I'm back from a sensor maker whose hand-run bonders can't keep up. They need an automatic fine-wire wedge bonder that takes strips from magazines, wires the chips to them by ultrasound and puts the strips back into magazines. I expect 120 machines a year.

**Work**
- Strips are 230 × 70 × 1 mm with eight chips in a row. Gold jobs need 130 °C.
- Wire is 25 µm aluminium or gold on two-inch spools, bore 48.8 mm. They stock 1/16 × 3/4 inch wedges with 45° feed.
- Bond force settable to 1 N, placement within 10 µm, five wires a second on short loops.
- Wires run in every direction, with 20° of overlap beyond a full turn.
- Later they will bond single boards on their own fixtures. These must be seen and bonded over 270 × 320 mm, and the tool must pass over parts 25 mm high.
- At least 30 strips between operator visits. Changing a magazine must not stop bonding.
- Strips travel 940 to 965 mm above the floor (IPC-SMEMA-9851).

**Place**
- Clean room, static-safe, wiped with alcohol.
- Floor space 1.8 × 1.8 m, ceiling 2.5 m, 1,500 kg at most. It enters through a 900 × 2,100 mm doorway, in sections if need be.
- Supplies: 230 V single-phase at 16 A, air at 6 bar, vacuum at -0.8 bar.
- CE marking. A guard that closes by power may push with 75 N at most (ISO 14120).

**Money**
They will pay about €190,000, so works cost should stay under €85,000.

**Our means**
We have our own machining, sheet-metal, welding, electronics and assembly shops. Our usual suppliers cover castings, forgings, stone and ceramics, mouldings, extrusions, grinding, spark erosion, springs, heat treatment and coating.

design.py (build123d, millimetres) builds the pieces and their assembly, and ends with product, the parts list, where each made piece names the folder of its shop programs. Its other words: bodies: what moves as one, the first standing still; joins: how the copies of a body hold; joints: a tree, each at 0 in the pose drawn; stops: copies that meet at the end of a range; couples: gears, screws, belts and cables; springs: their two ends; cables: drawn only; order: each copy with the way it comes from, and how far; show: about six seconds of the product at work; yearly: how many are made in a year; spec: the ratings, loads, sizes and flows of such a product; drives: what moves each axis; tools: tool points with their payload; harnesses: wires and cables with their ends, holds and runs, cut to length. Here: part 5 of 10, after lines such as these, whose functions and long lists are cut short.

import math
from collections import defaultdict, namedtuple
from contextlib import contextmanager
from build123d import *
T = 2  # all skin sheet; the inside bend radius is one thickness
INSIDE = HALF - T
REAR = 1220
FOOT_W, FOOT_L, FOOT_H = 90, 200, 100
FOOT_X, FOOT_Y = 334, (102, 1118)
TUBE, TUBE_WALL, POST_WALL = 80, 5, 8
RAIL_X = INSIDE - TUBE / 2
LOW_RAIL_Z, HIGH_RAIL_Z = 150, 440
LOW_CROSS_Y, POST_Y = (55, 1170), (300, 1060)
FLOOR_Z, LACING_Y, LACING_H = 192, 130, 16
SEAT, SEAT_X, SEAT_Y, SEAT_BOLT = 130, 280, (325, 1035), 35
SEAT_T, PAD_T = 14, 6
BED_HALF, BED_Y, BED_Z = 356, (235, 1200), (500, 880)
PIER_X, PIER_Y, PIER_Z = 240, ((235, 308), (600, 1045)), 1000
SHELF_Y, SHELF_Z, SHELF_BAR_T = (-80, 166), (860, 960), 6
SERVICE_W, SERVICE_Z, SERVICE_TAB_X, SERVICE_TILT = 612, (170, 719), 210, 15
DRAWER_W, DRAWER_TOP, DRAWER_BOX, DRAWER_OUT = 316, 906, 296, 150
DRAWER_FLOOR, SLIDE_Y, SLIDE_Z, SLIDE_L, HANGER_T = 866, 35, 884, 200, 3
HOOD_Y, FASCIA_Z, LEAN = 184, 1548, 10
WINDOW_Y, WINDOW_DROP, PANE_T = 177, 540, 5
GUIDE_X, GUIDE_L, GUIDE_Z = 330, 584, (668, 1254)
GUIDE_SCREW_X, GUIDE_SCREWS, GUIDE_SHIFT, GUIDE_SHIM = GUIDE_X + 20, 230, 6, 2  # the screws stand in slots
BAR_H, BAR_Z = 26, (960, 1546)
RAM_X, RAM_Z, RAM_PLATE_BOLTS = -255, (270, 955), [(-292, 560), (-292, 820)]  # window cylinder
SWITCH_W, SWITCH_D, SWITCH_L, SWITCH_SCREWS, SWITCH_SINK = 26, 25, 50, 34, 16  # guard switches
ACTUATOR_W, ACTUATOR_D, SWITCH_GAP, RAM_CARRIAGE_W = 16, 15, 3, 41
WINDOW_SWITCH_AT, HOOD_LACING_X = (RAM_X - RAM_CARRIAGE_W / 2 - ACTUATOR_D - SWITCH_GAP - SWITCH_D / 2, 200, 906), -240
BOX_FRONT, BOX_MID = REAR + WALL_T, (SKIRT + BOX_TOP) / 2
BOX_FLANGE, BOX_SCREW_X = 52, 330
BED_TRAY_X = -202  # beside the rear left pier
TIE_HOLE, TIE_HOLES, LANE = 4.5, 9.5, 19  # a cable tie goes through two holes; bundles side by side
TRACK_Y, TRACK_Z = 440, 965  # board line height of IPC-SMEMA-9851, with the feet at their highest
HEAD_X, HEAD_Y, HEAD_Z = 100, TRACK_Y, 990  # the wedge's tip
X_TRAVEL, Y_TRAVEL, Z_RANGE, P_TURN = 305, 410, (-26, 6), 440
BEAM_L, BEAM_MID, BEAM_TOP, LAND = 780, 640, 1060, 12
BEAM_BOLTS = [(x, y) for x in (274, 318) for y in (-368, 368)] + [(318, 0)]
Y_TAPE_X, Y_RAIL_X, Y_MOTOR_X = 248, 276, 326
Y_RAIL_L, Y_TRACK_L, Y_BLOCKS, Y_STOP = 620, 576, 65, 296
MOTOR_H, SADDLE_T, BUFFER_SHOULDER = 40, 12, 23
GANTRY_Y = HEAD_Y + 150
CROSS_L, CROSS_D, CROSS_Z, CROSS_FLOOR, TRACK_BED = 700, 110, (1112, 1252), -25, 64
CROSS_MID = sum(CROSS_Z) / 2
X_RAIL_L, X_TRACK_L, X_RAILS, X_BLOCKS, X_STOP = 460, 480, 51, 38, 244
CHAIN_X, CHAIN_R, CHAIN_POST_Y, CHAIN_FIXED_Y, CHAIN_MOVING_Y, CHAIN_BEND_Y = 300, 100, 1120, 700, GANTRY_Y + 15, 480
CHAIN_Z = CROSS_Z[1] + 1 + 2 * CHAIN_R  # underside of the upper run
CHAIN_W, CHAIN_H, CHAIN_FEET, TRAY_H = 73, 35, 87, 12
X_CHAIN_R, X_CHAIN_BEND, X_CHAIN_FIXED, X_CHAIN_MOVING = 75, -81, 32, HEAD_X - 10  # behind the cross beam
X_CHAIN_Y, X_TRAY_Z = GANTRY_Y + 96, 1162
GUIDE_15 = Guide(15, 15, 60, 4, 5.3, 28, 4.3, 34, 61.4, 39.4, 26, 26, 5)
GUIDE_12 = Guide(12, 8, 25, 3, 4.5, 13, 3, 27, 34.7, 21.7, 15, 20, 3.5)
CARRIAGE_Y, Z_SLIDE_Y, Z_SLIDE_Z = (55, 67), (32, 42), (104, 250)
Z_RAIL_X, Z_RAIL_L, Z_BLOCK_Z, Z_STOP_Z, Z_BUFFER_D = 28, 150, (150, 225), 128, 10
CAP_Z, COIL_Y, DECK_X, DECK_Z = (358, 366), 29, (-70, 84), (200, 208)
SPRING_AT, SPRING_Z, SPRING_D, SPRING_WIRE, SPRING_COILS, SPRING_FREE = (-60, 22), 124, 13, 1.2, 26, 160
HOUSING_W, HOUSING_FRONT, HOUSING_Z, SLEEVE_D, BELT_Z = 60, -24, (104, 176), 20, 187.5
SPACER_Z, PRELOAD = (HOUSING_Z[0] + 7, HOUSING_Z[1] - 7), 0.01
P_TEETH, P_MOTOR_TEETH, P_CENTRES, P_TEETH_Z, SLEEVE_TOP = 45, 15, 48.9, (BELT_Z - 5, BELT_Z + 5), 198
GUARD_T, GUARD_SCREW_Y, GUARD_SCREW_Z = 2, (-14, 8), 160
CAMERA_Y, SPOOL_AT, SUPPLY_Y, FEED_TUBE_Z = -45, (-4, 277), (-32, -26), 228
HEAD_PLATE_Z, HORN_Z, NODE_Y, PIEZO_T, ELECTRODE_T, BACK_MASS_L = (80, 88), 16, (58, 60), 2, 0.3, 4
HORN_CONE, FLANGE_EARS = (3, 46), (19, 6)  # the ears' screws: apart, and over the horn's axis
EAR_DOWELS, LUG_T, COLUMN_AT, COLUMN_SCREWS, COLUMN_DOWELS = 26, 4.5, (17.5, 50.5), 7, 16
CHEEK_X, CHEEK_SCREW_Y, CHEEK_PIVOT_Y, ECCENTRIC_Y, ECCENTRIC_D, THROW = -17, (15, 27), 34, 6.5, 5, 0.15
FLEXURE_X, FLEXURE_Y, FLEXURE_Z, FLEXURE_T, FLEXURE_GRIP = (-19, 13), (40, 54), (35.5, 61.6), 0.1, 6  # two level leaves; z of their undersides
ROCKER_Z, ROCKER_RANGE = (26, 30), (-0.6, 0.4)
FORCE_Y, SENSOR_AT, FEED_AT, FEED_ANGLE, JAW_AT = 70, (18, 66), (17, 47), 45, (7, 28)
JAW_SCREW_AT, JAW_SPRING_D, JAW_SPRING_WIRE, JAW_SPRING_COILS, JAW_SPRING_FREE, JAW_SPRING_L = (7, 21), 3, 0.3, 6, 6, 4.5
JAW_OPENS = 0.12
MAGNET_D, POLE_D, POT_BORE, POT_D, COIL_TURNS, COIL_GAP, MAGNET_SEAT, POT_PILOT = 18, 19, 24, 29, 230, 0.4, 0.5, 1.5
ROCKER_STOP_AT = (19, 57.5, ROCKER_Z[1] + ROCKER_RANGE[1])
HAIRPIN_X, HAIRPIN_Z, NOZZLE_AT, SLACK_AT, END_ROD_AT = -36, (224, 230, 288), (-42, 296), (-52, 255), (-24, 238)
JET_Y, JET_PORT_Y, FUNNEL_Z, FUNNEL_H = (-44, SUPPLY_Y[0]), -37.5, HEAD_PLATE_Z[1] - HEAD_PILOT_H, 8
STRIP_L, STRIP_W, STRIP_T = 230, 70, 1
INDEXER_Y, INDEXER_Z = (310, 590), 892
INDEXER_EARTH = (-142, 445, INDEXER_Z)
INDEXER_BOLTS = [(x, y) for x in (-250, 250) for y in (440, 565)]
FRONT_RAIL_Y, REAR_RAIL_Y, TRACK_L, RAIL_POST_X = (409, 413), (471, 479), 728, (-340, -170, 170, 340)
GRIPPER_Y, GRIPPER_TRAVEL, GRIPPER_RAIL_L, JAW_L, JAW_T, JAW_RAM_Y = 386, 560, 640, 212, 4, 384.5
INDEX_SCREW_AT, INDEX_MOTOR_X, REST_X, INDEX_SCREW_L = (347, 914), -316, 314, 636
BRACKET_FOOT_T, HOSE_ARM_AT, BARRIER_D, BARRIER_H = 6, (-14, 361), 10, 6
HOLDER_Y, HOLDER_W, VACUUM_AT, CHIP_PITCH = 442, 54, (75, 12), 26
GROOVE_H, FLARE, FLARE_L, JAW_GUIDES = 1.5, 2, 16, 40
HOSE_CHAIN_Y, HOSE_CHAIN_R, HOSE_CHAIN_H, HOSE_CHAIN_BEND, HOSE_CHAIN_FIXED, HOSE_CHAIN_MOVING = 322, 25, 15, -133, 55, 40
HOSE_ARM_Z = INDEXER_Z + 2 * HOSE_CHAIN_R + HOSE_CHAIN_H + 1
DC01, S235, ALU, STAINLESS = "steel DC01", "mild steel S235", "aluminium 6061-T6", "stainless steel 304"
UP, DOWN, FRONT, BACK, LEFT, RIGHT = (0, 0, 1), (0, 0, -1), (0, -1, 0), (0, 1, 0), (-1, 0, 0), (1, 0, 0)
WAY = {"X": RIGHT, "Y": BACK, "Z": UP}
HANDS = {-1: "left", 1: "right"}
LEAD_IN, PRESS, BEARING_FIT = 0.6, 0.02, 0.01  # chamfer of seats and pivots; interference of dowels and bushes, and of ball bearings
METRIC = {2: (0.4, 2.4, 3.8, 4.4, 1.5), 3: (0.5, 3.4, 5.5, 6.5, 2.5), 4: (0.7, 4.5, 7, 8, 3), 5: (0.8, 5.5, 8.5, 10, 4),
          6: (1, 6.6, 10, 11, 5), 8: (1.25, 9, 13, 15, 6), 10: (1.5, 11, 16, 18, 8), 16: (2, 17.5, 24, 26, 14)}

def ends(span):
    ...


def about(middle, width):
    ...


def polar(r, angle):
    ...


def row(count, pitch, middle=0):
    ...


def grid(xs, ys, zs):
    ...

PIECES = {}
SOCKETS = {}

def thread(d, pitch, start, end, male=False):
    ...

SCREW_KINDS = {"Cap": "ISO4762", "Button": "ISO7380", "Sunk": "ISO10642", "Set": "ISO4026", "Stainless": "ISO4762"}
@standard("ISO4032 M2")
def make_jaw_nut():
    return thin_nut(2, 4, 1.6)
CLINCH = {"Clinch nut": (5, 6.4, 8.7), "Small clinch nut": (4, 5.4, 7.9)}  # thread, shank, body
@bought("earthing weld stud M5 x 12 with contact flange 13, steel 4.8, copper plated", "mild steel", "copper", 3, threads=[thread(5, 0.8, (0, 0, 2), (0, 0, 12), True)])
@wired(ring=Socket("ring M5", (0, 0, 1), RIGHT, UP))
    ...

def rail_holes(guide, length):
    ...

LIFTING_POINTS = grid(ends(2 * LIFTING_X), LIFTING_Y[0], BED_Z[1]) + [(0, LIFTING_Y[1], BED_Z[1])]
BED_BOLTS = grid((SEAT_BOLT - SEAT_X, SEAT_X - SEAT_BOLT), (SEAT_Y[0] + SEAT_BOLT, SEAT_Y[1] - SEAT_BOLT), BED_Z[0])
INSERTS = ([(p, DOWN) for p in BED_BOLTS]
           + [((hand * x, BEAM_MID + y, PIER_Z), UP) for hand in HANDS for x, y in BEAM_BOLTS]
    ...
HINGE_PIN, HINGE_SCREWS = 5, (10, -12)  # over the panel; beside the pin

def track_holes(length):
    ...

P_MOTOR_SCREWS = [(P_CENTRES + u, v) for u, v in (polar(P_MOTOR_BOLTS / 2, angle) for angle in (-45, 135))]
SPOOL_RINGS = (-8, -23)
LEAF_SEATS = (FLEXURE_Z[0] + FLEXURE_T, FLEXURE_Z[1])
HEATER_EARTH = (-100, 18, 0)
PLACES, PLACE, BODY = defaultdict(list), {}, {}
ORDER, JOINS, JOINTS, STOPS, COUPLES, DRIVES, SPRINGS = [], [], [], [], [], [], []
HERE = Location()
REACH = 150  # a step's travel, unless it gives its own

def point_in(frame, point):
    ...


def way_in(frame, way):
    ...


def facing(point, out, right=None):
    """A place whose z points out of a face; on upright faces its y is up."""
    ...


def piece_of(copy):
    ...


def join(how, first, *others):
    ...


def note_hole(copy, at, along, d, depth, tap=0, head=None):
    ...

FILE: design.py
class Bench:
    """Puts copies on a body, in a frame of coordinates, and writes the steps down."""

    def __init__(self, steps, frame=HERE, body="frame"):
        self.steps, self.frame, self.body = steps, frame, body

    def on(self, body=None, frame=None):
        return Bench(self.steps, self.frame if frame is None else frame, body or self.body)

    def at(self, copy):
        return self.on(BODY[copy], PLACE[copy])

    def copy(self, name, place=HERE, body=None):
        PLACES[name].append(self.frame * (Pos(*place) if isinstance(place, tuple) else place))
        copy = f"{name}-{len(PLACES[name])}"
        PLACE[copy], BODY[copy] = PLACES[name][-1], body or self.body
        return copy

    def step(self, copies, come=UP, **more):
        """come: the way that they come from, a move or a list of moves from their place outward, or a word for what is laid in place."""
        if isinstance(come, str):
            how = {"in_place": come}
        elif isinstance(come, list):
            how = {"path": [way_in(self.frame, move) for move in come]}
        else:
            far = Vector(come).length
            how = {"from": way_in(self.frame, tuple(Vector(come) / far)), "travel": round(far) if far > 1.5 else REACH}
        self.steps.append({"put": list(copies), **how, **more})
        return copies

    def put(self, name, place=HERE, come=UP, **held):
        copy, = self.step([self.copy(name, place)], come)
        for how, others in held.items():
            join(how, copy, *([others] if isinstance(others, str) else others))
        return copy

    def unit(self, names, place=HERE, come=UP, moving=None):
        """The parts of a bought unit in one step; the last is on the body `moving`."""
        return self.step([self.copy(name, place, moving if name == names[-1] else None) for name in names], come)

    @contextmanager
    def group(self, name, come=UP, **more):
        aside = Bench([], self.frame, self.body)
        yield aside
        self.steps.append({"group": name, "steps": aside.steps})
        self.step(["@" + name], come, **more)

    def screw(self, size, through, into, points, along, grip, sink=0, clinch=0, come=None, tapped=0, **more):
        """Screws such as "Cap 4x10" enter at the points, pass the copies `through`, and meet `into` (one copy, or one for each) after `grip`.
        sink: the counterbore's depth. clinch: the thickness of `into`, if a nut is behind it. tapped: its thickness, if it is tapped through.
        A set screw's thread is `grip` long, and its tip ends there. On what a drive moves, screws go in with medium threadlocker, all but the wedge's."""
        kind, d, length = size.split()[0], *map(int, size.split()[1].split("x"))
        name = f"{kind} screw M{d}x{length}"
        PIECES[name] = {"bought": f"{SCREW_KINDS[kind]} M{d}x{length}", **({"material": STAINLESS, "finish": "stainless steel"} if kind == "Stainless" else {"finish": "zinc steel"})}
        pitch, clear, _, counterbore, _ = METRIC[d]
        way, screws = way_in(self.frame, along), []
        head = (2.24 * d, 0) if kind == "Sunk" else (counterbore, sink) if sink else None
        for point, nut in zip(points, [into] * len(points) if isinstance(into, str) else into):
            mouth = Vector(point_in(self.frame, point))
            for copy in [through] if isinstance(through, str) else through:
                note_hole(copy, mouth, way, clear, grip, head=head)
            if kind == "Set":
                sink = grip - length
                note_hole(nut, mouth, way, d, grip + 0.3, d)
            elif not clinch:
                spare = 1.5 * pitch if "folder" in PIECES[piece_of(nut)] else 0.5
                note_hole(nut, mouth + Vector(way) * grip, way, d, tapped or length + sink - grip + spare, d)
            screws.append(self.copy(name, Plane(Vector(point) + Vector(along) * sink, z_dir=-Vector(along)).location, BODY[nut]))
        return self.step(screws, come or tuple(-v * (length + max(sink, 0) + 2) for v in along), **more)

    def clinch_nuts(self, sheet, points, out, name="Clinch nut"):
        """Clinch nuts that stand on the sheet's face at the points."""
        nuts = self.step([self.copy(name, facing(p, out)) for p in points], out)
        for nut, p in zip(nuts, points):
            note_hole(sheet, point_in(PLACE[nut], (0, 0, 0.5)), way_in(PLACE[nut], DOWN), CLINCH[name][1], T + 1)
            join("press", nut, sheet)

    def earth_point(self, sheet, point, out, wire):
        """A welded stud, and the nut that holds a ring terminal on it; its wire leaves along `wire`."""
        self.put("Earth stud", facing(point, out, wire), out, weld=sheet)
        self.put("Earth nut", facing(point, out) * Pos(0, 0, 2), out)

    def elbows(self, cylinder, ports, out, hose, come=None):
        """Push-in elbows in a cylinder's M5 ports; their hoses leave along `hose`."""
        for port in ports:
            note_hole(cylinder, point_in(self.frame, port), way_in(self.frame, [-v for v in out]), 5, 5, 5)
        self.step([self.copy("Air elbow", facing(port, out, hose), BODY[cylinder]) for port in ports], come or out)

    def fitting(self, piece, port, out):
        """A straight push-in fitting in an M5 port."""
        note_hole(piece, point_in(self.frame, port), way_in(self.frame, [-v for v in out]), 5, 7.5, 5)
        self.put("Air fitting", facing(port, out), out)

    def sensor(self, name, wall, point, out, thick, proud):
        """Screwed through a wall, whose face it stands proud of, and locked by a nut behind it; or sunk in it from behind, as far as its collar."""
        place = facing(point, out)
        tapped = thread(8, 1, *(point_in(PLACE[wall].inverse() * self.frame * place, (0, 0, z)) for z in (0, -thick)))
        threads = PIECES[piece_of(wall)].setdefault("threads", [])
        threads += [tapped] * (tapped not in threads)
        note_hole(wall, point_in(self.frame, point), way_in(self.frame * place, DOWN), 8, thick)
        behind = tuple(-v for v in out)
        self.put(name, place * Pos(0, 0, proud), out if proud > 0 else behind)
        if proud > 0:
            self.put(f"{name} nut", place * Pos(0, 0, -thick - 4), behind)

    def joint(self, name, kind, on, moves, at, axis, span=None, **more):
        JOINTS.append({"name": name, "type": kind, "on": on, "moves": moves, "at": point_in(self.frame, at), "axis": way_in(self.frame, axis), **({"range": list(span)} if span else {}), **more})


def drive(joint, by, rated, peak, speed, brake=False):
    DRIVES.append({"joint": joint, "by": list(by), "rated": rated, "peak": peak, "speed": speed, "brake": brake})


def stops(joint, values, first, second):
    STOPS.extend({"joint": joint, "at": value, "between": [first, second]} for value in values)


def fit_rail(b, name, length, place, seat, blocks, body, guide=GUIDE_15, come=UP, every=1):
    """A rail with its blocks at so far along it. every: 2 where it carries under 200 N, and has a screw in every second hole."""
    b = b.on(frame=b.frame * place)
    rail, *runners = b.step([b.copy(name)] + [b.copy("Rail block" if guide is GUIDE_15 else "Z block", (x, 0, 0), body) for x in blocks], come)

    def covered(holes, shift=0):
        return [x for x in holes if any(abs(x - at - shift) < guide.long / 2 + guide.screw for at in blocks)]
    size, holes = "Cap 4x16" if guide is GUIDE_15 else "Cap 3x8", rail_holes(guide, length)[::every]
    for shift in (0, -0.6 * guide.long, 0.6 * guide.long):  # the blocks are pushed aside for the screws under them
        free, holes = [x for x in holes if not covered([x], shift)], covered(holes, shift)
        aside = {"aside": dict.fromkeys(runners, way_in(b.frame, (round(shift), 0, 0)))} if shift else {}
        if free:
            b.screw(size, [], seat, grid(free, 0, guide.high), DOWN, guide.high, guide.sink, **aside)
    return runners


def screw_to_blocks(b, table, runners, thick, guide=GUIDE_15):
    length = 10 if guide is GUIDE_15 else 8
    for runner in runners:
        b.at(runner).screw(f"Cap {guide.screw}x{length}", table, runner, grid(ends(guide.along), ends(guide.apart), guide.top + thick), DOWN, thick, thick + guide.deep - 0.5 - length)


def fit_linear_motor(b, name, length, place, seat, coil_at, body, stop):
    b = b.on(frame=b.frame * place)
    track = b.put(name)
    b.screw("Button 4x12", [], seat, track_holes(length), DOWN, 4.5)
    for turn in (0, 180):
        end = b.on(frame=b.frame * Rot(0, 0, turn) * Pos(stop, 0, 0))
        holder = end.put("Buffer block")
        end.screw("Cap 6x20", holder, seat, grid(10, ends(32), BUFFER_SHOULDER), DOWN, BUFFER_SHOULDER, 13)
        note_hole(holder, point_in(end.frame, (0, 0, 25)), way_in(end.frame, RIGHT), 5, 10, 5)
        end.put("Buffer", (0, 0, 25), [(-12, 0, 0), (0, 0, 300)])
    return track, b.on(body).put("Motor coil", (coil_at, 0, 0))


def screw_to_coil(b, table, coil):
    b.at(coil).screw("Cap 4x10", table, coil, grid(ends(100), ends(30), MOTOR_H + 12), DOWN, 12, 7)


def fit_chain_bracket(b, carrier, place):
    bracket = b.put("Chain bracket", place, way_in(place, UP))
    b.at(bracket).screw("Button 4x10", bracket, carrier, grid(0, ends(CHAIN_FEET), 1.5), DOWN, 1.5)


def fit_operator(b, names, place, thick=T, behind="Contact block", legend=None, come=DOWN):
    """A button, switch or socket from the front, and its nut from behind."""
    b = b.on(frame=b.frame * place)
    if legend:
        b.put(legend)
    b.unit(names, (0, 0, 1 if legend else 0))
    b.put(behind, (0, 0, -thick), come)


def fit_cylinder_switch(b, cylinder, place):
    switch = b.put("Cylinder switch", place, way_in(place, UP))
    b.at(switch).screw("Cap 2x6", switch, cylinder, [(-7, 0, 5)], DOWN, 5, 2)


def fit_actuator(b, place, seat):
    b = b.on(BODY[seat], b.frame * place)
    b.screw("Cap 3x10", b.put("Door actuator", come=BACK), seat, grid(0, ACTUATOR_D, ends(SWITCH_SCREWS)), FRONT, ACTUATOR_D, 8.5)


def fit_lock(b, name, place):
    """The cam follows from inside, once the door hangs."""
    b = b.on(frame=b.frame * place)
    housing, plug = b.unit(["Lock housing", "Lock plug"], moving=name)
    b.put("Lock nut", come=DOWN)
    b.joint(name, "hinge", b.body, name, (0, 0, 0), UP, (0, 90), holds_by=[housing, plug])
    return plug


def fit_cam(b, plug, come, **more):
    b = b.on(BODY[plug], HERE)
    b.step([b.copy("Lock cam", PLACE[plug])], come, **more)


def fit_hinges(b, name, places, post, door, strips, switch=False, **more):
    """strips: tapped bars behind the post's and the door's sheet. switch: the first hinge is the door's interlock."""
    for k, place in enumerate(places):
        h, kind = b.on(frame=b.frame * place), "Switch hinge" if switch and k == 0 else "Hinge"
        leaf, wing = h.unit([f"{kind} leaf", "Hinge wing"], moving=name)
        for piece in (post, strips[0]) if kind == "Switch hinge" else ():
            note_hole(piece, point_in(h.frame, (HINGE_SCREWS[0], 0, 0)), way_in(h.frame, DOWN), 6.5, T + 5)
        for half, sheet, strip, x in zip((leaf, wing), (post, door), strips, HINGE_SCREWS):
            h.screw("Sunk 4x12", [half, sheet], strip, grid(x, ends(30), HINGE_PIN), DOWN, HINGE_PIN + T)
    h.joint(name, "hinge", "frame", name, (0, 0, HINGE_PIN), BACK, (0, 180), holds_by=[leaf, wing], **more)
    stops(name, [180], leaf, wing)


def inserts_at(points, along, grip):
    """The bed's inserts that screws from these points meet."""
    mouths = [Vector(mouth) for mouth, _ in INSERTS]
    return [f"Bed insert-{1 + min(range(len(mouths)), key=lambda k: (mouths[k] - Vector(p) - Vector(along) * grip).length)}" for p in points]


def bolt_to_bed(b, size, through, points, along, grip, sink=0, come=None):
    b.screw(size, through, inserts_at(points, along, grip), points, along, grip, sink, come=come)


def half_turn(hand, axis="Z"):
    """Turns a right-hand piece round for the left side."""
    return Rot(*(180 * (hand < 0) * v for v in WAY[axis]))


BOX_SCREW_Z = row(3, 520, BOX_MID)
COMPUTER_AT = (40, 560, FLOOR_Z)
COMPUTER_SCREWS = [(x, y, FLOOR_Z + 2) for x, y in zip(about(COMPUTER_AT[0], 360), about(COMPUTER_AT[1], 300))]


def fit_base(b):
    with b.group("cabinet") as g:
        low = [g.put("Base rail", Pos(-RAIL_X, REAR / 2, LOW_RAIL_Z) * half_turn(-1))]
        crosses = [g.put("Cross rail", (0, y, LOW_RAIL_Z), weld=low) for y in LOW_CROSS_Y]
        low.append(g.put("Base rail", (RAIL_X, REAR / 2, LOW_RAIL_Z), RIGHT, weld=crosses))
        g.put("Hook keeper", (0, LOW_CROSS_Y[0] - TUBE / 2 - 5, SERVICE_Z[0]), FRONT, weld=crosses[0])
        with g.group("floor") as s:
            floor = s.put("Cabinet floor", weld=low)
            s.clinch_nuts(floor, [(x, y, FLOOR_Z - T) for x, y, _ in COMPUTER_SCREWS], DOWN, "Small clinch nut")
            s.earth_point(floor, (-190, 1040, FLOOR_Z), UP, LEFT)
        plates, high = [], []
        for hand, rail in zip(HANDS, low):
            plates += [g.put("Foot plate", (hand * FOOT_X, y, FOOT_H), DOWN, weld=rail) for y in FOOT_Y]
            for y in FOOT_Y:
                note_hole(rail, (hand * FOOT_X, y, LOW_RAIL_Z - TUBE / 2), UP, METRIC[10][1], TUBE_WALL)  # clears the foot's screw
            posts = [g.put("Frame post", Pos(hand * RAIL_X, y, (LOW_RAIL_Z + HIGH_RAIL_Z) / 2) * half_turn(hand), weld=rail) for y in POST_Y]
            high.append(g.put("Top rail", (hand * RAIL_X, sum(POST_Y) / 2, HIGH_RAIL_Z), weld=posts))
        for y in POST_Y:
            g.put("Cross rail", (0, y, HIGH_RAIL_Z), weld=high)
        corners = [Pos(x, y, z) * Rot(0, 0, turn) for (x, y, z), turn in zip(grid((-SEAT_X, SEAT_X), SEAT_Y, HIGH_RAIL_Z + TUBE / 2), (0, -90, 90, 180))]
        seats = [g.put("Bed seat", corner, weld=high[k // 2]) for k, corner in enumerate(corners)]
        note_hole(seats[0], point_in(corners[0], (10, 48, SEAT_T)), DOWN, 10, SEAT_T, 10)  # for the eye bolts that lift the frame
        sides = []
        for k, hand in enumerate(HANDS):
            with g.group(f"{HANDS[hand]} side", (hand, 0, 0)) as s:
                sides.append(s.put(f"Cabinet side {HANDS[hand]}", weld=[low[k], high[k]]))
                s.clinch_nuts(sides[k], grid(hand * BOX_SCREW_X, REAR - T, BOX_SCREW_Z[:2]), FRONT)
                s.put("Long lacing bar", facing((hand * INSIDE, LACING_Y, 580), (-hand, 0, 0), UP), (-hand, 0, 0), weld=sides[k])
        for hand, side in zip(HANDS, sides):
            g.put("Guide angle", Pos(hand * INSIDE, HOOD_Y + GUIDE_SHIM, GUIDE_Z[0]) * half_turn(hand, "Y"), weld=side)
        with g.group("front", FRONT) as s:
            front = s.put("Cabinet front", weld=sides)
            for hand in HANDS:
                s.put("Panel stop", Pos(0, 0, sum(SERVICE_Z) / 2) * half_turn(hand, "Y"), BACK, weld=front)
        with g.group("shelf") as s:
            shelf = s.put("Shelf", weld=sides)
            s.put("Sill", (0, SHELF_Y[1] - 14.5, SHELF_Z[1]), weld=shelf)
            s.put("Shelf bar", (0, 0, SHELF_Z[1] - T), DOWN, weld=shelf)
            s.put("Tool tray", (0, 0, SHELF_Z[1] - T - 12), DOWN, weld=shelf)
            for hand in HANDS:
                s.put("Drawer hanger", Pos(hand * DRAWER_W / 2, SLIDE_Y, SLIDE_Z) * half_turn(hand), [(0, 0, -5), (0, 20, 0), (-hand * 2, 0, 0), (0, 0, -300)], weld=shelf)
        for foot_plate in plates:
            x, y, _ = PLACE[foot_plate].position
            foot = g.unit(["Foot sole", "Foot", "Foot pad"], Pos(x, y, 0) * half_turn(REAR / 2 - y), DOWN)
            g.screw("Cap 10x40", foot, foot_plate, [(x, y, 0)], UP, FOOT_H, 70)
    for hand in HANDS:  # all four guides are set to a gauge bar in their slots
        shim = b.put("Guide shim", (hand * GUIDE_SCREW_X, HOOD_Y, GUIDE_Z[0]))
        guide = b.put("Window guide", Pos(hand * GUIDE_X, WINDOW_Y, GUIDE_Z[0]) * half_turn(hand, "Y"))
        b.screw("Button 4x12", shim, guide, grid(hand * GUIDE_SCREW_X, HOOD_Y + GUIDE_SHIM + T, row(3, GUIDE_SCREWS, GUIDE_Z[0])), FRONT, GUIDE_SHIM + T)
    b.screw("Button 4x10", b.put("Computer", COMPUTER_AT, FRONT), floor, COMPUTER_SCREWS, DOWN, 2, clinch=T)
    pads = [b.put("Bed pad", corner * Pos(0, 0, SEAT_T)) for corner in corners]
    with b.group("bed") as g:
        inserts = g.step([g.copy("Bed insert", facing(mouth, way)) for mouth, way in INSERTS])
        inserts += g.step([g.copy("Lifting insert", at) for at in LIFTING_POINTS])
        note_hole(inserts[-1], LIFTING_POINTS[-1], DOWN, 16, 32, 16)
        g.put("Bed", overmould=inserts)
    for under, pad, (x, y, z) in zip(seats, pads, BED_BOLTS):
        bolt_to_bed(b, "Cap 10x40", [under, pad], [(x, y, z - SEAT_T - PAD_T)], UP, SEAT_T + PAD_T, come=[(0, 0, -130), (0, -REAR, 0)])
    with b.group("window cylinder") as g:
        base = g.put("Cylinder plate")
        cylinder, carriage = g.unit(["Window cylinder", "Window carriage"], (RAM_X, BED_Y[0] - 8, 0), FRONT, "window")
        g.at(cylinder).screw("Cap 4x20", cylinder, base, grid(ends(14), -27, (RAM_Z[0] + 6, RAM_Z[1] - 6)), BACK, 27, 14)
        g.at(cylinder).elbows(cylinder, grid(-13.5, -13, (RAM_Z[0] + 16, RAM_Z[1] - 16)), LEFT, DOWN)
        g.at(cylinder).fitting(cylinder, (0, -14, RAM_Z[0]), DOWN)  # releases the brake
        x, y, z = WINDOW_SWITCH_AT
        fit_actuator(g, Pos(RAM_X - RAM_CARRIAGE_W / 2, y, z) * Rot(0, 0, 90), carriage)
        stack, face = [g.put("Switch spacer", (x, 0, z), FRONT), g.put("Door switch", Pos(x, y, z) * Rot(0, 0, -90) * Rot(0, 180, 0), FRONT)], y - SWITCH_W / 2
        g.screw("Cap 4x30", stack, base, grid(x, face, about(z, SWITCH_SCREWS)), BACK, BED_Y[0] - 8 - face, SWITCH_SINK, tapped=8)
    bolt_to_bed(b, "Cap 10x30", base, [(x, BED_Y[0] - 8, z) for x, z in RAM_PLATE_BOLTS], BACK, 8, come=[(0, -60, 0), (0, 0, -200), (0, -400, 0)])
    b.joint("window", "slide", "frame", "window", (0, WINDOW_Y, BAR_Z[0]), DOWN, (0, WINDOW_DROP))
    drive("window", (cylinder, carriage), 80, 80, 150, brake=True)  # at its own 4 bar; less the window's 36 N it shuts with 44, under the 75 of ISO 14120; at 1.5 bar it opens with 30 and the 36


def fit_screw_motor(b, bracket_name, screw_name, place, rotor):
    """A lead screw stepper on its bracket; z of the place runs along the screw."""
    b = b.on(frame=b.frame * place)
    bracket = b.put(bracket_name)
    motor, screw = b.unit(["Screw motor", screw_name], come=DOWN, moving=rotor)
    b.screw("Cap 3x8", bracket, motor, grid(ends(31), ends(31), 8), DOWN, 8, 4)
    b.joint(rotor, "hinge", "frame", rotor, (0, 0, 0), UP)
    return bracket, motor, screw


def fit_lead_nut(b, place, lug):
    b = b.on(BODY[lug], b.frame * place)
    nut = b.put("Lead nut")
    b.screw("Cap 3x10", nut, lug, grid(0, ends(16), 3.5), DOWN, 3.5)
    return nut


def fit_indexer(machine):
    y, z = INDEX_SCREW_AT
    with machine.group("indexer") as b:
        base = b.put("Indexer base")
        runners = fit_rail(b, "Gripper rail", GRIPPER_RAIL_L, Pos(0, GRIPPER_Y, INDEXER_Z), base, [0], "gripper", every=2)
        h = b.on(frame=Pos(0, HOLDER_Y, INDEXER_Z))
        cylinder, table = h.unit(["Holder cylinder", "Holder table"], moving="holder")
        h.screw("Cap 5x20", cylinder, base, [(hand * 48, hand * 12, 32) for hand in HANDS], DOWN, 32, 20, tapped=12)
        h.elbows(cylinder, grid(14, 20, (8, 24)), BACK, LEFT)
        fit_cylinder_switch(h, cylinder, facing((55, 4, 8), RIGHT, BACK))  # holder down: the gripper may move
        seats = grid(ends(64), ends(26), 58)
        h.step([h.copy("Heat barrier", (u, v, 45), "holder") for u, v, _ in seats])
        with h.on("holder").group("work holder") as g:
            heater = g.put("Heater block", (0, 0, 51))
            note_hole(heater, PLACE[g.put("Air fitting", facing((*VACUUM_AT, 51), DOWN), DOWN)].position, UP, 5, 14, 5)
            for hand in HANDS:
                g.put("Cartridge heater", Pos(hand * (STRIP_L / 2 - 30), 0, 58) * half_turn(hand), (hand, 0, 0))
            g.screw("Set 3x6", [], heater, grid(ends(STRIP_L - 16), 0, 51), UP, 3.77)
            g.screw("Button 3x6", g.put("Thermal cutout", facing((-78, 0, 51), DOWN), DOWN), heater, grid(-78, ends(24), 50), UP, 1)
            g.screw("Button 3x6", [], heater, [(*HEATER_EARTH[:2], 50)], UP, 1)
        for u, v, _ in seats:
            note_hole(heater, point_in(h.frame, (u, v, 65)), DOWN, METRIC[4][1], 14, head=(10, 7))
        h.step([h.copy("Spring washer", at, "holder") for at in seats])
        h.screw("Stainless 4x20", [], table, [(u, v, w + 1) for u, v, w in seats], DOWN, 14)
        h.screw("Cap 3x10", h.on("holder").put("Vacuum plate", (0, 0, 65)), heater, grid(row(3, 100), ends(42), 73), DOWN, 8, 4)
        h.joint("holder", "slide", "frame", "holder", (0, 0, 45), UP, (-5, 0))
        drive("holder", (cylinder, table), 180, 180, 50)
        for name, (front, back) in (("Rear track rail", REAR_RAIL_Y), ("Front track rail", FRONT_RAIL_Y)):
            with b.group(name.lower()) as g:
                rail = g.put(name)
                posts = g.step([g.copy("Rail post", (x, back, INDEXER_Z)) for x in RAIL_POST_X], BACK)
                g.screw(f"Sunk 4x{back - front + 8}", rail, posts, grid(RAIL_POST_X, front, TRACK_Z - 20), BACK, back - front)
            b.screw("Cap 6x20", [], base, grid(RAIL_POST_X, back + 33, INDEXER_Z + 10), DOWN, 10, tapped=12)
        g = b.on("gripper")
        body = g.put("Gripper body")
        screw_to_blocks(g, body, runners, 10)
        nut = fit_lead_nut(g, facing((22, y, z), RIGHT, UP), body)
        with b.group("gripper drive", LEFT) as d:
            bracket, motor, screw = fit_screw_motor(d, "Gripper motor bracket", "Gripper screw", facing((INDEX_MOTOR_X, y, z), RIGHT), "gripper screw")
        b.screw("Cap 4x16", bracket, base, grid(INDEX_MOTOR_X + 14, about(y, 16), INDEXER_Z + BRACKET_FOOT_T), DOWN, BRACKET_FOOT_T, tapped=12)
        rest = b.put("Screw rest", (REST_X, y, z), RIGHT)
        b.screw("Cap 4x16", rest, base, grid(REST_X + 11, about(y, 16), INDEXER_Z + BRACKET_FOOT_T), DOWN, BRACKET_FOOT_T, tapped=12)
        b.sensor("Home sensor", rest, (REST_X - 5, y + 19, z + 13), LEFT, 10, 5)
        anvil = g.put("Gripper anvil")
        g.screw("Cap 3x20", anvil, body, grid(ends(10), 403, TRACK_Z + 1), DOWN, 36, 22)
        cylinder, ram = g.unit(["Jaw cylinder", "Jaw rod"], (0, JAW_RAM_Y, 930), moving="gripper jaw")
        g.at(cylinder).screw("Cap 3x20", cylinder, body, grid(ends(18), 0, 30), DOWN, 30, 16)
        g.at(cylinder).elbows(cylinder, grid(0, -12.5, (11, 23)), FRONT, RIGHT)
        chain = b.put("Gripper chain", (HOSE_CHAIN_BEND, HOSE_CHAIN_Y, INDEXER_Z + HOSE_CHAIN_H / 2 + HOSE_CHAIN_R), FRONT)
        b.screw("Button 3x6", chain, base, [(HOSE_CHAIN_FIXED - 7, HOSE_CHAIN_Y, INDEXER_Z + 2.1)], DOWN, 2.1)
        with g.group("hose arm") as a:
            arm, studs = a.put("Hose arm"), grid(about(HOSE_CHAIN_MOVING - 9, 10), HOSE_CHAIN_Y, HOSE_ARM_Z + T)
            a.put("Small chain bracket", facing((HOSE_CHAIN_MOVING - 9, HOSE_CHAIN_Y, HOSE_ARM_Z), DOWN), DOWN)
            a.step([a.copy("Nut", at) for at in studs])
            for at in studs:
                note_hole(arm, at, DOWN, METRIC[3][1], T)
        g.screw("Button 3x6", arm, body, grid(about(HOSE_ARM_AT[0], 8), HOSE_ARM_AT[1], 930 + T), DOWN, T)
        g.put("Strip", (0, TRACK_Y, TRACK_Z), (-500, 0, 0))
        g.screw("Sunk 3x8", g.on("gripper jaw").put("Gripper jaw"), ram, grid(ends(JAW_GUIDES), JAW_RAM_Y, TRACK_Z + STRIP_T + JAW_T), DOWN, 3)
        b.screw("Button 4x10", [], base, [(*INDEXER_EARTH[:2], INDEXER_Z + 1)], DOWN, 1)
        b.screw("Button 4x10", b.put("Deck cover", come=FRONT), base, grid(ends(300), INDEXER_Y[0] - T, INDEXER_Z - 5), BACK, T)
    bolt_to_bed(machine, "Cap 10x30", base, [(x, y, INDEXER_Z) for x, y in INDEXER_BOLTS], DOWN, 12)
    machine.screw("Button 4x10", machine.put("Bed tray", (BED_TRAY_X, 0, 0)), base, grid(about(BED_TRAY_X, LANE), INDEXER_Y[1] - 7, INDEXER_Z + T), DOWN, T)
    b.joint("gripper", "slide", "frame", "gripper", (0, GRIPPER_Y, 920), RIGHT, ends(GRIPPER_TRAVEL))
    b.joint("gripper jaw", "slide", "gripper", "gripper jaw", (0, JAW_RAM_Y, TRACK_Z), UP, (0, 4))  # it presses on the strip with 1 of stroke left, and shuts so far without one
    COUPLES.append({"follows": "gripper screw", "drive": "gripper", "ratio": -45, "between": [screw, nut], "unit": True})
    drive("gripper", (motor, screw), 100, 120, 80)
    drive("gripper jaw", (cylinder, ram), 50, 50, 50)


def fit_gantry(b):
    g, saddles, ahead = b.on("gantry"), [], GANTRY_Y - BEAM_MID
    for hand in HANDS:
        side = b.on(frame=Pos(0, BEAM_MID, BEAM_TOP) * half_turn(hand))
        beam = side.put("Y beam")
        bolt_to_bed(b, "Cap 10x60", beam, [(hand * x, BEAM_MID + y, BEAM_TOP) for x, y in BEAM_BOLTS], DOWN, BEAM_TOP - PIER_Z, 20)
        for y in ends(BEAM_L - 30):
            note_hole(beam, point_in(side.frame, (296, y, 0)), DOWN, 10, 20, 10)  # for eye bolts
        along = Rot(0, 0, 90 * hand)
        runners = fit_rail(side, "Y rail", Y_RAIL_L, Pos(Y_RAIL_X, 0, LAND) * along, beam, about(ahead, 2 * Y_BLOCKS), "gantry")
        track, coil = fit_linear_motor(side, "Y magnet track", Y_TRACK_L, Pos(Y_MOTOR_X, 0, 0) * along, beam, ahead, "gantry", Y_STOP)
        side.put("Y scale", Pos(Y_TAPE_X, 0, LAND) * along, glue=beam)
        with g.on(frame=Pos(0, GANTRY_Y, BEAM_TOP + MOTOR_H) * half_turn(hand)).group(f"{HANDS[hand]} saddle") as s:
            saddles.append(s.put("Saddle"))
            reader = s.put("Read head", Pos(Y_TAPE_X, 0, -28) * along, DOWN)
            s.screw("Cap 3x10", saddles[-1], reader, grid(Y_TAPE_X, ends(32), SADDLE_T), DOWN, SADDLE_T, 7)
        screw_to_blocks(b, saddles[-1], runners, SADDLE_T)
        screw_to_coil(b, saddles[-1], coil)
        note_hole(saddles[-1], point_in(PLACE[coil], SOCKETS["Motor coil"]["top"].at), UP, 10, SADDLE_T)
    b.joint("y axis", "slide", "frame", "gantry", (0, GANTRY_Y, BEAM_TOP), BACK, about(-ahead, Y_TRAVEL))
    drive("y axis", (track, coil), 240, 480, 500)  # the sum of two motors, one on each beam, of which only the right one is named
    dowels = [grid(hand * 296, about(GANTRY_Y, 72), CROSS_Z[0]) for hand in HANDS]  # they keep the two axes square
    for saddle, points in zip(saddles, dowels):
        join("press", saddle, *g.step([g.copy("Dowel", (x, y, z - 9)) for x, y, z in points]))
    beam = g.put("Cross beam", (0, GANTRY_Y, CROSS_MID))
    for hand, saddle, points in zip(HANDS, saddles, dowels):
        for at in points:
            note_hole(saddle, at, DOWN, 6 - PRESS, SADDLE_T)
            note_hole(beam, at, UP, 6 + PRESS, 8)
        g.screw("Cap 6x20", beam, saddle, grid((hand * 270, hand * 318), about(GANTRY_Y, 28), CROSS_Z[1]), DOWN, 140, 130, tapped=SADDLE_T)
        fit_chain_bracket(g, beam, facing((hand * CHAIN_X, CHAIN_MOVING_Y - 14, CROSS_Z[1]), UP, BACK))
    face = GANTRY_Y - CROSS_D / 2
    runners = [r for z in about(CROSS_MID, 2 * X_RAILS) for r in fit_rail(g, "X rail", X_RAIL_L, facing((0, face, z), FRONT), beam, about(HEAD_X, 2 * X_BLOCKS), "carriage")]
    track, coil = fit_linear_motor(g, "X magnet track", X_TRACK_L, facing((0, face + LAND, CROSS_MID), FRONT), beam, HEAD_X, "carriage", X_STOP)
    g.put("X scale", (0, face + 8, CROSS_Z[1]), glue=beam)
    with g.group("x chain", BACK) as t:
        tray = t.put("Chain tray")
        t.clinch_nuts(tray, grid(X_CHAIN_FIXED - 15, about(X_CHAIN_Y, LANE), X_TRAY_Z - T), DOWN, "Small clinch nut")
        chain = t.put("X chain", (X_CHAIN_BEND, X_CHAIN_Y, X_TRAY_Z + CHAIN_H / 2 + X_CHAIN_R))
        t.screw("Button 4x10", chain, tray, grid(X_CHAIN_FIXED - 15, about(X_CHAIN_Y, LANE), X_TRAY_Z + 4.9), DOWN, 4.9, clinch=T, come=[(0, 0, 50), (0, 200, 0)])
    g.screw("Button 4x10", tray, beam, grid(row(3, 200), face + CROSS_D + T, CROSS_Z[0] + 8), FRONT, T)
    b.joint("x axis", "slide", "gantry", "carriage", (HEAD_X, face, CROSS_MID), RIGHT, about(-HEAD_X, X_TRAVEL))
    drive("x axis", (track, coil), 120, 240, 500)
    fit_carriage(b.on("carriage", Pos(HEAD_X, HEAD_Y, HEAD_Z)), runners, coil)
    for hand in HANDS:
        x = hand * CHAIN_X
        with b.group(f"{HANDS[hand]} chain post") as p:
            foot = p.put("Chain foot", (x, CHAIN_POST_Y, BED_Z[1]))
            post = p.put("Chain post", (x, CHAIN_POST_Y, BED_Z[1] + 10), weld=foot)
            arm = p.put("Chain arm", (x, CHAIN_POST_Y, CHAIN_Z - 20), weld=post)
            p.put("Arm tray", (x, 0, CHAIN_Z), weld=arm)
        bolt_to_bed(b, "Cap 10x30", foot, grid(x, about(CHAIN_POST_Y, 80), BED_Z[1] + 10), DOWN, 10, come=[(0, 0, 200), (hand * 200, 0, 0)])
        chain = b.put("Y chain", Pos(x, CHAIN_BEND_Y, CHAIN_Z + 17.5 - CHAIN_R) * Rot(0, 0, 90), [(0, 0, CHAIN_H), (hand * REACH, 0, 0)])
        b.screw("Button 4x10", chain, arm, grid(about(x, 40), CHAIN_FIXED_Y - 15, CHAIN_Z + 4.9), DOWN, 4.9)


def fit_carriage(b, runners, coil):
    front, back = CARRIAGE_Y
    with b.group("x carriage", FRONT) as g:
        carriage = g.put("X carriage")
        bracket = g.put("Reader bracket", come=BACK)
        g.screw("Cap 3x10", carriage, bracket, grid(ends(20), front, 294), BACK, 12, 8)
        g.screw("Cap 3x10", bracket, g.put("Read head", (0, 103, 262), DOWN), grid(ends(32), 103, 298), DOWN, 8, 2)
    screw_to_blocks(b, carriage, runners, 12)
    screw_to_coil(b, carriage, coil)
    middle = Z_SLIDE_Z[0] + Z_RAIL_L / 2
    runners = [r for x in (-Z_RAIL_X, Z_RAIL_X)
               for r in fit_rail(b, "Z rail", Z_RAIL_L, facing((x, front, middle), FRONT, UP), carriage, [z - middle for z in Z_BLOCK_Z], "z slide", GUIDE_12)]
    b.screw("Cap 3x20", b.put("Read head", facing((48, front - 8, 152), RIGHT, UP), FRONT), carriage, grid(63, front - 16, about(152, 18)), BACK, 16, 1)
    seat = b.put("Spring seat", come=FRONT)
    b.screw("Cap 3x20", seat, carriage, grid(about(SPRING_AT[0], 10), 12, SPRING_Z - 13), BACK, 43, 29)
    z = b.on("z slide")
    with z.group("z slide", FRONT) as g:
        slide = g.put("Z slide")
        g.put("Z scale", facing((48, front - 8, 162), RIGHT, UP), RIGHT, glue=slide)
        deck = g.put("Motor deck", come=FRONT)
        g.screw("Cap 4x10", slide, deck, grid(row(3, 30), Z_SLIDE_Y[1], sum(DECK_Z) / 2), FRONT, 10, 6.5)
        with g.group("z coil") as c:
            foot = c.put("Coil foot")
            coil = c.put("Z coil", (0, COIL_Y, Z_SLIDE_Z[1] + 8))
            c.screw("Cap 3x8", foot, coil, grid(ends(20), COIL_Y, Z_SLIDE_Z[1]), UP, 8, 5)
        g.screw("Cap 3x10", foot, slide, grid(ends(45), sum(Z_SLIDE_Y) / 2, Z_SLIDE_Z[1] + 8), DOWN, 8, 4)
    screw_to_blocks(b, slide, runners, 10, GUIDE_12)
    pin = b.put("Z stop pin", facing((0, back, Z_STOP_Z), FRONT), FRONT, press=carriage)
    stops("z axis", Z_RANGE, slide, b.at(pin).put("Z buffer", glue=pin))
    spring = b.put("Z spring", (*SPRING_AT, SPRING_Z), LEFT)
    b.put("Spring rod", (*SPRING_AT, SPRING_Z), glue=seat)
    SPRINGS.append({"copy": spring, "from": ["carriage", point_in(b.frame, (*SPRING_AT, SPRING_Z))], "to": ["z slide", point_in(b.frame, (*SPRING_AT, DECK_Z[0]))]})
    sleeve = fit_rotary_axis(z, slide, deck)
    z.screw("Cap 3x8", z.put("Cable bracket", come=(40, 0, 0)), deck, grid(DECK_X[1] + 3, (-20, 24), sum(DECK_Z) / 2), LEFT, 3)
    fit_wire_supply(z, deck)
    with b.group("z motor") as g:
        cap = g.put("Carriage cap")
        motor = g.put("Z motor", (0, COIL_Y, CAP_Z[0]), DOWN)
        g.screw("Cap 4x10", cap, motor, grid(ends(30), COIL_Y, CAP_Z[1]), DOWN, 8, 4.5)
        fit_chain_bracket(g, cap, facing((X_CHAIN_MOVING - HEAD_X - 14, X_CHAIN_Y - HEAD_Y, CAP_Z[0]), DOWN))
    b.screw("Cap 4x10", cap, carriage, grid(ends(44), front + 6, CAP_Z[1]), DOWN, 8, 4.5)
    b.joint("z axis", "slide", "carriage", "z slide", (0, Z_SLIDE_Y[1], middle), UP, Z_RANGE)
    drive("z axis", (motor, coil), 40, 120, 300)
    fit_bond_head(b.on("head"), sleeve)
    b.screw("Cap 3x8", b.put("Head cover"), cap, grid(ends(48), 45, CAP_Z[1] + 3), DOWN, 3)

def fit_rotary_axis(b, slide, deck):
    with b.group("rotary axis", FRONT) as g:
        p = g.on("head")
        housing = g.put("Sleeve housing")
        races = ["Sleeve bearing outer", "Sleeve bearing inner"]
        bearings = [g.unit(races, (0, 0, HOUSING_Z[0]), DOWN, "head")]
        p.put("Bearing spacer")
        bearings.append(g.unit(races, (0, 0, SPACER_Z[1]), UP, "head"))
        join("press", housing, *[outer for outer, _ in bearings])
        sleeve = p.put("Rotary sleeve", come=DOWN, press=bearings[0][1])
        p.put("Tube bush", come=DOWN, press=sleeve)
        wheel = p.put("Sleeve pulley")
        p.put("Sleeve nut", (0, 0, P_TEETH_Z[1]))
        p.screw("Set 3x6", [], wheel, [(0, -17, P_TEETH_Z[0] - 2.5)], BACK, 7)
    b.screw("Cap 4x20", housing, slide, grid(ends(48), HOUSING_FRONT, (112, 169)), BACK, Z_SLIDE_Y[0] - HOUSING_FRONT, 43, tapped=10)
    m = b.on(frame=b.frame * facing((P_CENTRES, 0, DECK_Z[1]), DOWN))
    with m.group("p motor", DOWN) as g:
        motor, shaft = g.unit(["P motor", "P motor shaft"], moving="p rotor")
        pinion = g.on("p rotor").put("P motor pulley", (0, 0, DECK_Z[1] - BELT_Z))
        for at, inward in (((0, 9, -9), FRONT), ((9, 0, -9), LEFT)):
            g.at(pinion).screw("Set 4x6", [], pinion, [at], inward, 5.5)
    belt = b.put("P belt", (0, 0, BELT_Z), "wound")  # endless: it goes flat through the 5 mm over the sleeve with the motor slid in
    for (x, y), aside in zip(P_MOTOR_SCREWS, ((0, -REACH, 0), (REACH, 0, 0))):  # tightened with the motor pulled outward by 80 N
        b.put("Motor nut", facing((x, y, DECK_Z[0]), DOWN, BACK), [(0, 0, -0.5), aside])
        b.screw("Cap 4x20", motor, deck, [(x, y, DECK_Z[1] + 5)], DOWN, 5, clinch=8)
    b.screw("Button 3x6", b.put("Belt guard", come=[(0, 0, -26), (0, -REACH, 0)]), housing, grid(-HOUSING_W / 2 - GUARD_T, GUARD_SCREW_Y, GUARD_SCREW_Z), RIGHT, GUARD_T)
    b.joint("p axis", "hinge", "z slide", "head", (0, 0, HOUSING_Z[0]), UP, ends(P_TURN))
    b.joint("p rotor", "hinge", "z slide", "p rotor", (P_CENTRES, 0, DECK_Z[1]), UP)
    COUPLES.append({"follows": "p rotor", "drive": "p axis", "between": [pinion, wheel], "belt": belt})
    drive("p axis", (motor, shaft), 0.9, 2.8, 3600)
    with b.group("camera", FRONT) as g:
        bracket = g.put("Camera bracket")
        g.put("Camera", (0, CAMERA_Y, 166))
        g.screw("Set 4x6", [], bracket, [(0, CAMERA_Y - 15, 150)], BACK, 7.02)
    b.screw("Cap 3x20", bracket, housing, grid(ends(26), CAMERA_Y - 15, 150), BACK, 36, 22)
    return sleeve


def fit_wire_supply(b, deck):
    front, back = SUPPLY_Y
    x, z = SPOOL_AT
    with b.group("wire supply") as g:
        support = g.put("Supply plate")
        motor, shaft = g.unit(["Spool motor", "Spool shaft"], (x, back, z), BACK, "spool")
        g.screw("Cap 2x6", support, motor, grid(about(x, 16), front, z), BACK, 6, 3)
        with g.group("threading jet", FRONT) as j:
            jet = j.put("Threading jet")
            j.put("Wire eyelet", facing((0, JET_Y[0], FEED_TUBE_Z), FRONT), FRONT, press=jet)
            j.fitting(jet, (9, JET_PORT_Y, FEED_TUBE_Z), RIGHT)
        g.screw("Cap 3x10", support, jet, grid(0, back, about(FEED_TUBE_Z, 18)), FRONT, 6, 2)
        g.put("Feed tube", (0, 0, FEED_TUBE_Z), BACK, glue=[support, jet])
        g.put("Hairpin guide", (HAIRPIN_X, front, 0), FRONT, glue=support)
        g.put("Air nozzle", (NOZZLE_AT[0], front, NOZZLE_AT[1]), FRONT, press=support)
        g.put("Air elbow", facing((NOZZLE_AT[0], back, NOZZLE_AT[1]), BACK, DOWN), BACK)
        g.put("Slack sensor", (SLACK_AT[0], front, SLACK_AT[1]), BACK)
        g.put("Home sensor nut", facing((SLACK_AT[0], back, SLACK_AT[1]), BACK), BACK)
        g.put("End rod", facing((END_ROD_AT[0], back, END_ROD_AT[1]), FRONT), FRONT, press=support)
        s = g.on("spool", g.frame * Pos(x, front - 1, z))
        hub = s.put("Spool hub", come=FRONT)
        s.screw("Set 3x6", [], hub, [(0, sum(SPOOL_RINGS) / 2, 8)], DOWN, 6, come=(0, 0, 60))
        rings = [s.put("Spool ring", facing((0, y, 0), FRONT), FRONT) for y in SPOOL_RINGS]
        s.put("Wire spool", come=FRONT, press=rings)  # pushed on and pulled off by hand, over rings squeezed 14%
    b.screw("Cap 3x10", deck, support, grid((-60, -38), sum(SUPPLY_Y) / 2, DECK_Z[0]), UP, 8, 4, come=[(0, 0, -25), (0, -400, 0)])
    s.joint("spool", "hinge", "z slide", "spool", (0, 0, 0), BACK)
    drive("spool", (motor, shaft), 0.05, 0.08, 180)


def fit_head_dowels(b, seat, points, out, proud):
    """Pressed into the seat; gives their places and way, for the holes of the piece that they locate."""
    mouths, way = [point_in(b.frame, at) for at in points], Vector(way_in(b.frame, out))
    for mouth in mouths:
        note_hole(seat, mouth, -way, 2 - PRESS, 6.5 - proud)
    join("press", seat, *b.step([b.copy("Head dowel", facing(at, out) * Pos(0, 0, proud - 6), BODY[seat]) for at in points], out))
    return [(mouth, way, 2 + PRESS / 2, proud + 0.5) for mouth in mouths]


def locate(copy, dowels):
    for hole in dowels:
        note_hole(copy, *hole)


def fit_piezo_pair(b, y):
    b.put("Stack sleeve", facing((0, y, 0), BACK), BACK)
    b.put("Piezo ring", facing((0, y, 0), BACK), BACK)
    b.put("Electrode", Pos(0, y + PIEZO_T, 0) * Rot(0, 90, 0), BACK)  # its tab points sideways, well over track and gripper
    b.put("Piezo ring", facing((0, y + PIEZO_T + ELECTRODE_T, 0), BACK), BACK)


def fit_transducer(b):
    """The stack is tightened for good in a jig, which holds the flange by its dowel holes and the horn plumb by a pin in the tool's bore."""
    with b.on(frame=b.frame * Pos(0, 0, HORN_Z)).group("transducer", [(0, 3, 0), (0, 0, -REACH)]) as t:
        horn = t.put("Horn")
        front, back = NODE_Y[0] - 2 * PIEZO_T - ELECTRODE_T, NODE_Y[1] + 2 * PIEZO_T + ELECTRODE_T
        fit_piezo_pair(t, front)
        flange = t.put("Node flange", come=BACK)
        fit_piezo_pair(t, NODE_Y[1])
        t.put("Back mass", facing((0, back, 0), BACK), BACK)
        t.screw("Cap 4x20", [], horn, [(0, back + BACK_MASS_L, 0)], FRONT, back + BACK_MASS_L - front)
    return horn, flange


def fit_leaves(b):
    """Column, leaves and rocker are screwed together for good, in a jig that holds column and rocker by their dowel holes."""
    r, middle = b.on("rocker"), sum(FLEXURE_Y) / 2
    moving, fixed, pair = FLEXURE_X[0] + FLEXURE_GRIP / 2, FLEXURE_X[1] - FLEXURE_GRIP / 2, about(middle, 7)

    def clamp(leaf, holder, x, z, way):
        bar = b.on(BODY[holder]).put("Flexure bar", facing((x, middle, z), (0, 0, way)), (0, 0, way))
        b.screw("Cap 2x6", [bar, leaf], holder, grid(x, pair, z + way * 1.5), (0, 0, -way), 1.5 + FLEXURE_T)

    column = b.put("Head column")
    lower = b.put("Flexure", (0, 0, FLEXURE_Z[0]), DOWN)
    clamp(lower, column, fixed, FLEXURE_Z[0], -1)
    upper = b.put("Flexure", (0, 0, FLEXURE_Z[1]))
    clamp(upper, column, fixed, FLEXURE_Z[1] + FLEXURE_T, 1)
    post = r.put("Flexure post", come=LEFT)
    clamp(upper, post, moving, FLEXURE_Z[1] + FLEXURE_T, 1)
    rocker = r.put("Rocker", come=DOWN)
    r.screw("Cap 2x6", [rocker, lower], post, grid(moving, pair, ROCKER_Z[0]), UP, LEAF_SEATS[0] - ROCKER_Z[0], 7.5)
    note_hole(rocker, point_in(b.frame, (*ROCKER_STOP_AT[:2], ROCKER_Z[1])), DOWN, 3.8, ROCKER_Z[1] - ROCKER_Z[0])
    note_hole(column, point_in(b.frame, ROCKER_STOP_AT), UP, 2, 5, 2)
    for value, stop in zip(ROCKER_RANGE, (b.put("Rocker stop", ROCKER_STOP_AT, DOWN), column)):
        stops("rocker", [value], rocker, stop)
    b.joint("rocker", "slide", "head", "rocker", (sum(FLEXURE_X) / 2, middle, FLEXURE_Z[0]), UP, ROCKER_RANGE, flexes=lower)
    SPRINGS.append({"copy": upper, **{end: [body, point_in(b.frame, (x, middle, FLEXURE_Z[1]))] for end, body, x in (("from", "head", fixed), ("to", "rocker", moving))}})
    return column, rocker


def fit_bond_head(machine, sleeve):
    low, high = HEAD_PLATE_Z
    with machine.group("bond head", [(0, 0, -FUNNEL_H - 2), (0, -600, 0)]) as b:
        top = b.put("Head plate")
        pot = b.put("Force pot", (0, FORCE_Y, low), DOWN)
        b.screw("Cap 3x10", top, pot, [(0, FORCE_Y, high)], DOWN, 8 - POT_PILOT, 3.5)
        magnet = b.put("Force magnet", (0, FORCE_Y, low - 42), DOWN, glue=pot)
        b.put("Pole piece", (0, FORCE_Y, low - 46), DOWN, glue=magnet)
        with b.group("rocker", DOWN) as g:
            column, rocker = fit_leaves(g)
            coil = g.on("rocker").put("Force coil", (0, FORCE_Y, ROCKER_Z[1]), glue=rocker)
            locate(top, fit_head_dowels(g, column, grid(COLUMN_AT[0], about(COLUMN_AT[1], COLUMN_DOWELS), low), UP, 2.5))
            ears = fit_head_dowels(g, rocker, grid(ends(EAR_DOWELS), NODE_Y[0], HORN_Z + FLANGE_EARS[1]), BACK, 2)
        b.screw("Cap 3x10", top, column, grid(COLUMN_AT[0], about(COLUMN_AT[1], COLUMN_SCREWS), high), DOWN, 8, 4)
        b.put("Touchdown sensor", (*SENSOR_AT, ROCKER_STOP_AT[2] + 0.1))
        b.put("Touchdown nut", (*SENSOR_AT, high))
        r = b.on("rocker")
        horn, flange = fit_transducer(r)
        locate(flange, ears)
        r.screw("Cap 2x6", flange, rocker, grid(ends(FLANGE_EARS[0]), NODE_Y[1], HORN_Z + FLANGE_EARS[1]), FRONT, 2)
        r.put("Wedge", come=DOWN)
        r.screw("Set 2x3", [], horn, [(0, -3.68, HORN_Z)], BACK, 3)
        along_wire = Pos(-14, *FEED_AT) * Rot(FEED_ANGLE, 0, 0)
        with b.group("wire clamp", [(0, 0, -3), (-REACH, 0, 0)]) as c:
            cheek = c.put("Head cheek")
            locate(top, fit_head_dowels(c, cheek, [(CHEEK_X, CHEEK_PIVOT_Y, low)], UP, 2.5))
            f = c.on(frame=c.frame * along_wire)
            stage, slider = f.unit(["Feed stage", "Feed slider"], come=RIGHT, moving="feed")
            f.screw("Cap 2x6", cheek, stage, grid(-6, ends(14), 0), RIGHT, 6, 3)
            with c.on("feed").group("fixed jaw", RIGHT) as j:
                jaw = j.put("Fixed jaw")
                actuator, plunger = j.unit(["Jaw actuator", "Jaw plunger"], (0, *JAW_AT), RIGHT, "clamp")
                j.screw("Cap 2x5", jaw, actuator, [(-6, *JAW_AT)], RIGHT, 2)
            f.screw("Cap 2x5", jaw, slider, grid(10, ends(10), 0), LEFT, 2)
        b.put("Clamp eccentric", (CHEEK_X, ECCENTRIC_Y, 0))
        b.screw("Cap 3x10", top, cheek, grid(CHEEK_X, CHEEK_SCREW_Y, high), DOWN, 8, 4)
        moving = b.on("clamp").put("Moving jaw", come=RIGHT)
        b.screw("Cap 2x5", moving, plunger, [(7, *JAW_AT)], LEFT, 2)
        seats = grid((7, 7 + JAW_SPRING_L), *JAW_SCREW_AT)
        spring = b.on("feed").put("Jaw spring", facing(seats[0], RIGHT), RIGHT)
        b.screw("Cap 2x20", moving, jaw, seats[1:], LEFT, 11 + JAW_SPRING_L, tapped=2)  # sets the clamping force, 0.24 N a turn
        b.on("feed").put("Jaw nut", facing((-6, *JAW_SCREW_AT), LEFT), LEFT)
        SPRINGS.append({"copy": spring, "from": ["clamp", point_in(b.frame, seats[0])], "to": ["feed", point_in(b.frame, seats[1])]})
        b.put("Wire funnel", (0, 0, FUNNEL_Z), glue=b.put("Wire tube", come="threaded", glue=top))
    machine.screw("Cap 3x10", top, sleeve, [(*polar(19, a), low) for a in (45, -45, -135)], UP, 8, 4, tapped=8, come=[(0, 0, -18), (30, 0, 0), (0, -600, 0)])
    f.joint("feed", "slide", "head", "feed", (6, 0, 0), BACK, (-1, 1))
    b.joint("clamp", "slide", "feed", "clamp", (4, *JAW_AT), RIGHT, (0, JAW_OPENS))  # the spring shuts it, and the piezo opens it
    drive("rocker", (pot, coil), 3.3, 6.7, 150)  # at the board's 0.6 and 1.2 A
    drive("feed", (stage, slider), 3, 4, 20)
    drive("clamp", (actuator, plunger), 1, 1.8, 100)  # of its 2 N, the piezo has 1.8 left on the wire and 1 when open


FASCIA = Pos(0, HOOD_Y, FASCIA_Z) * Rot(LEAN, 0, 0)
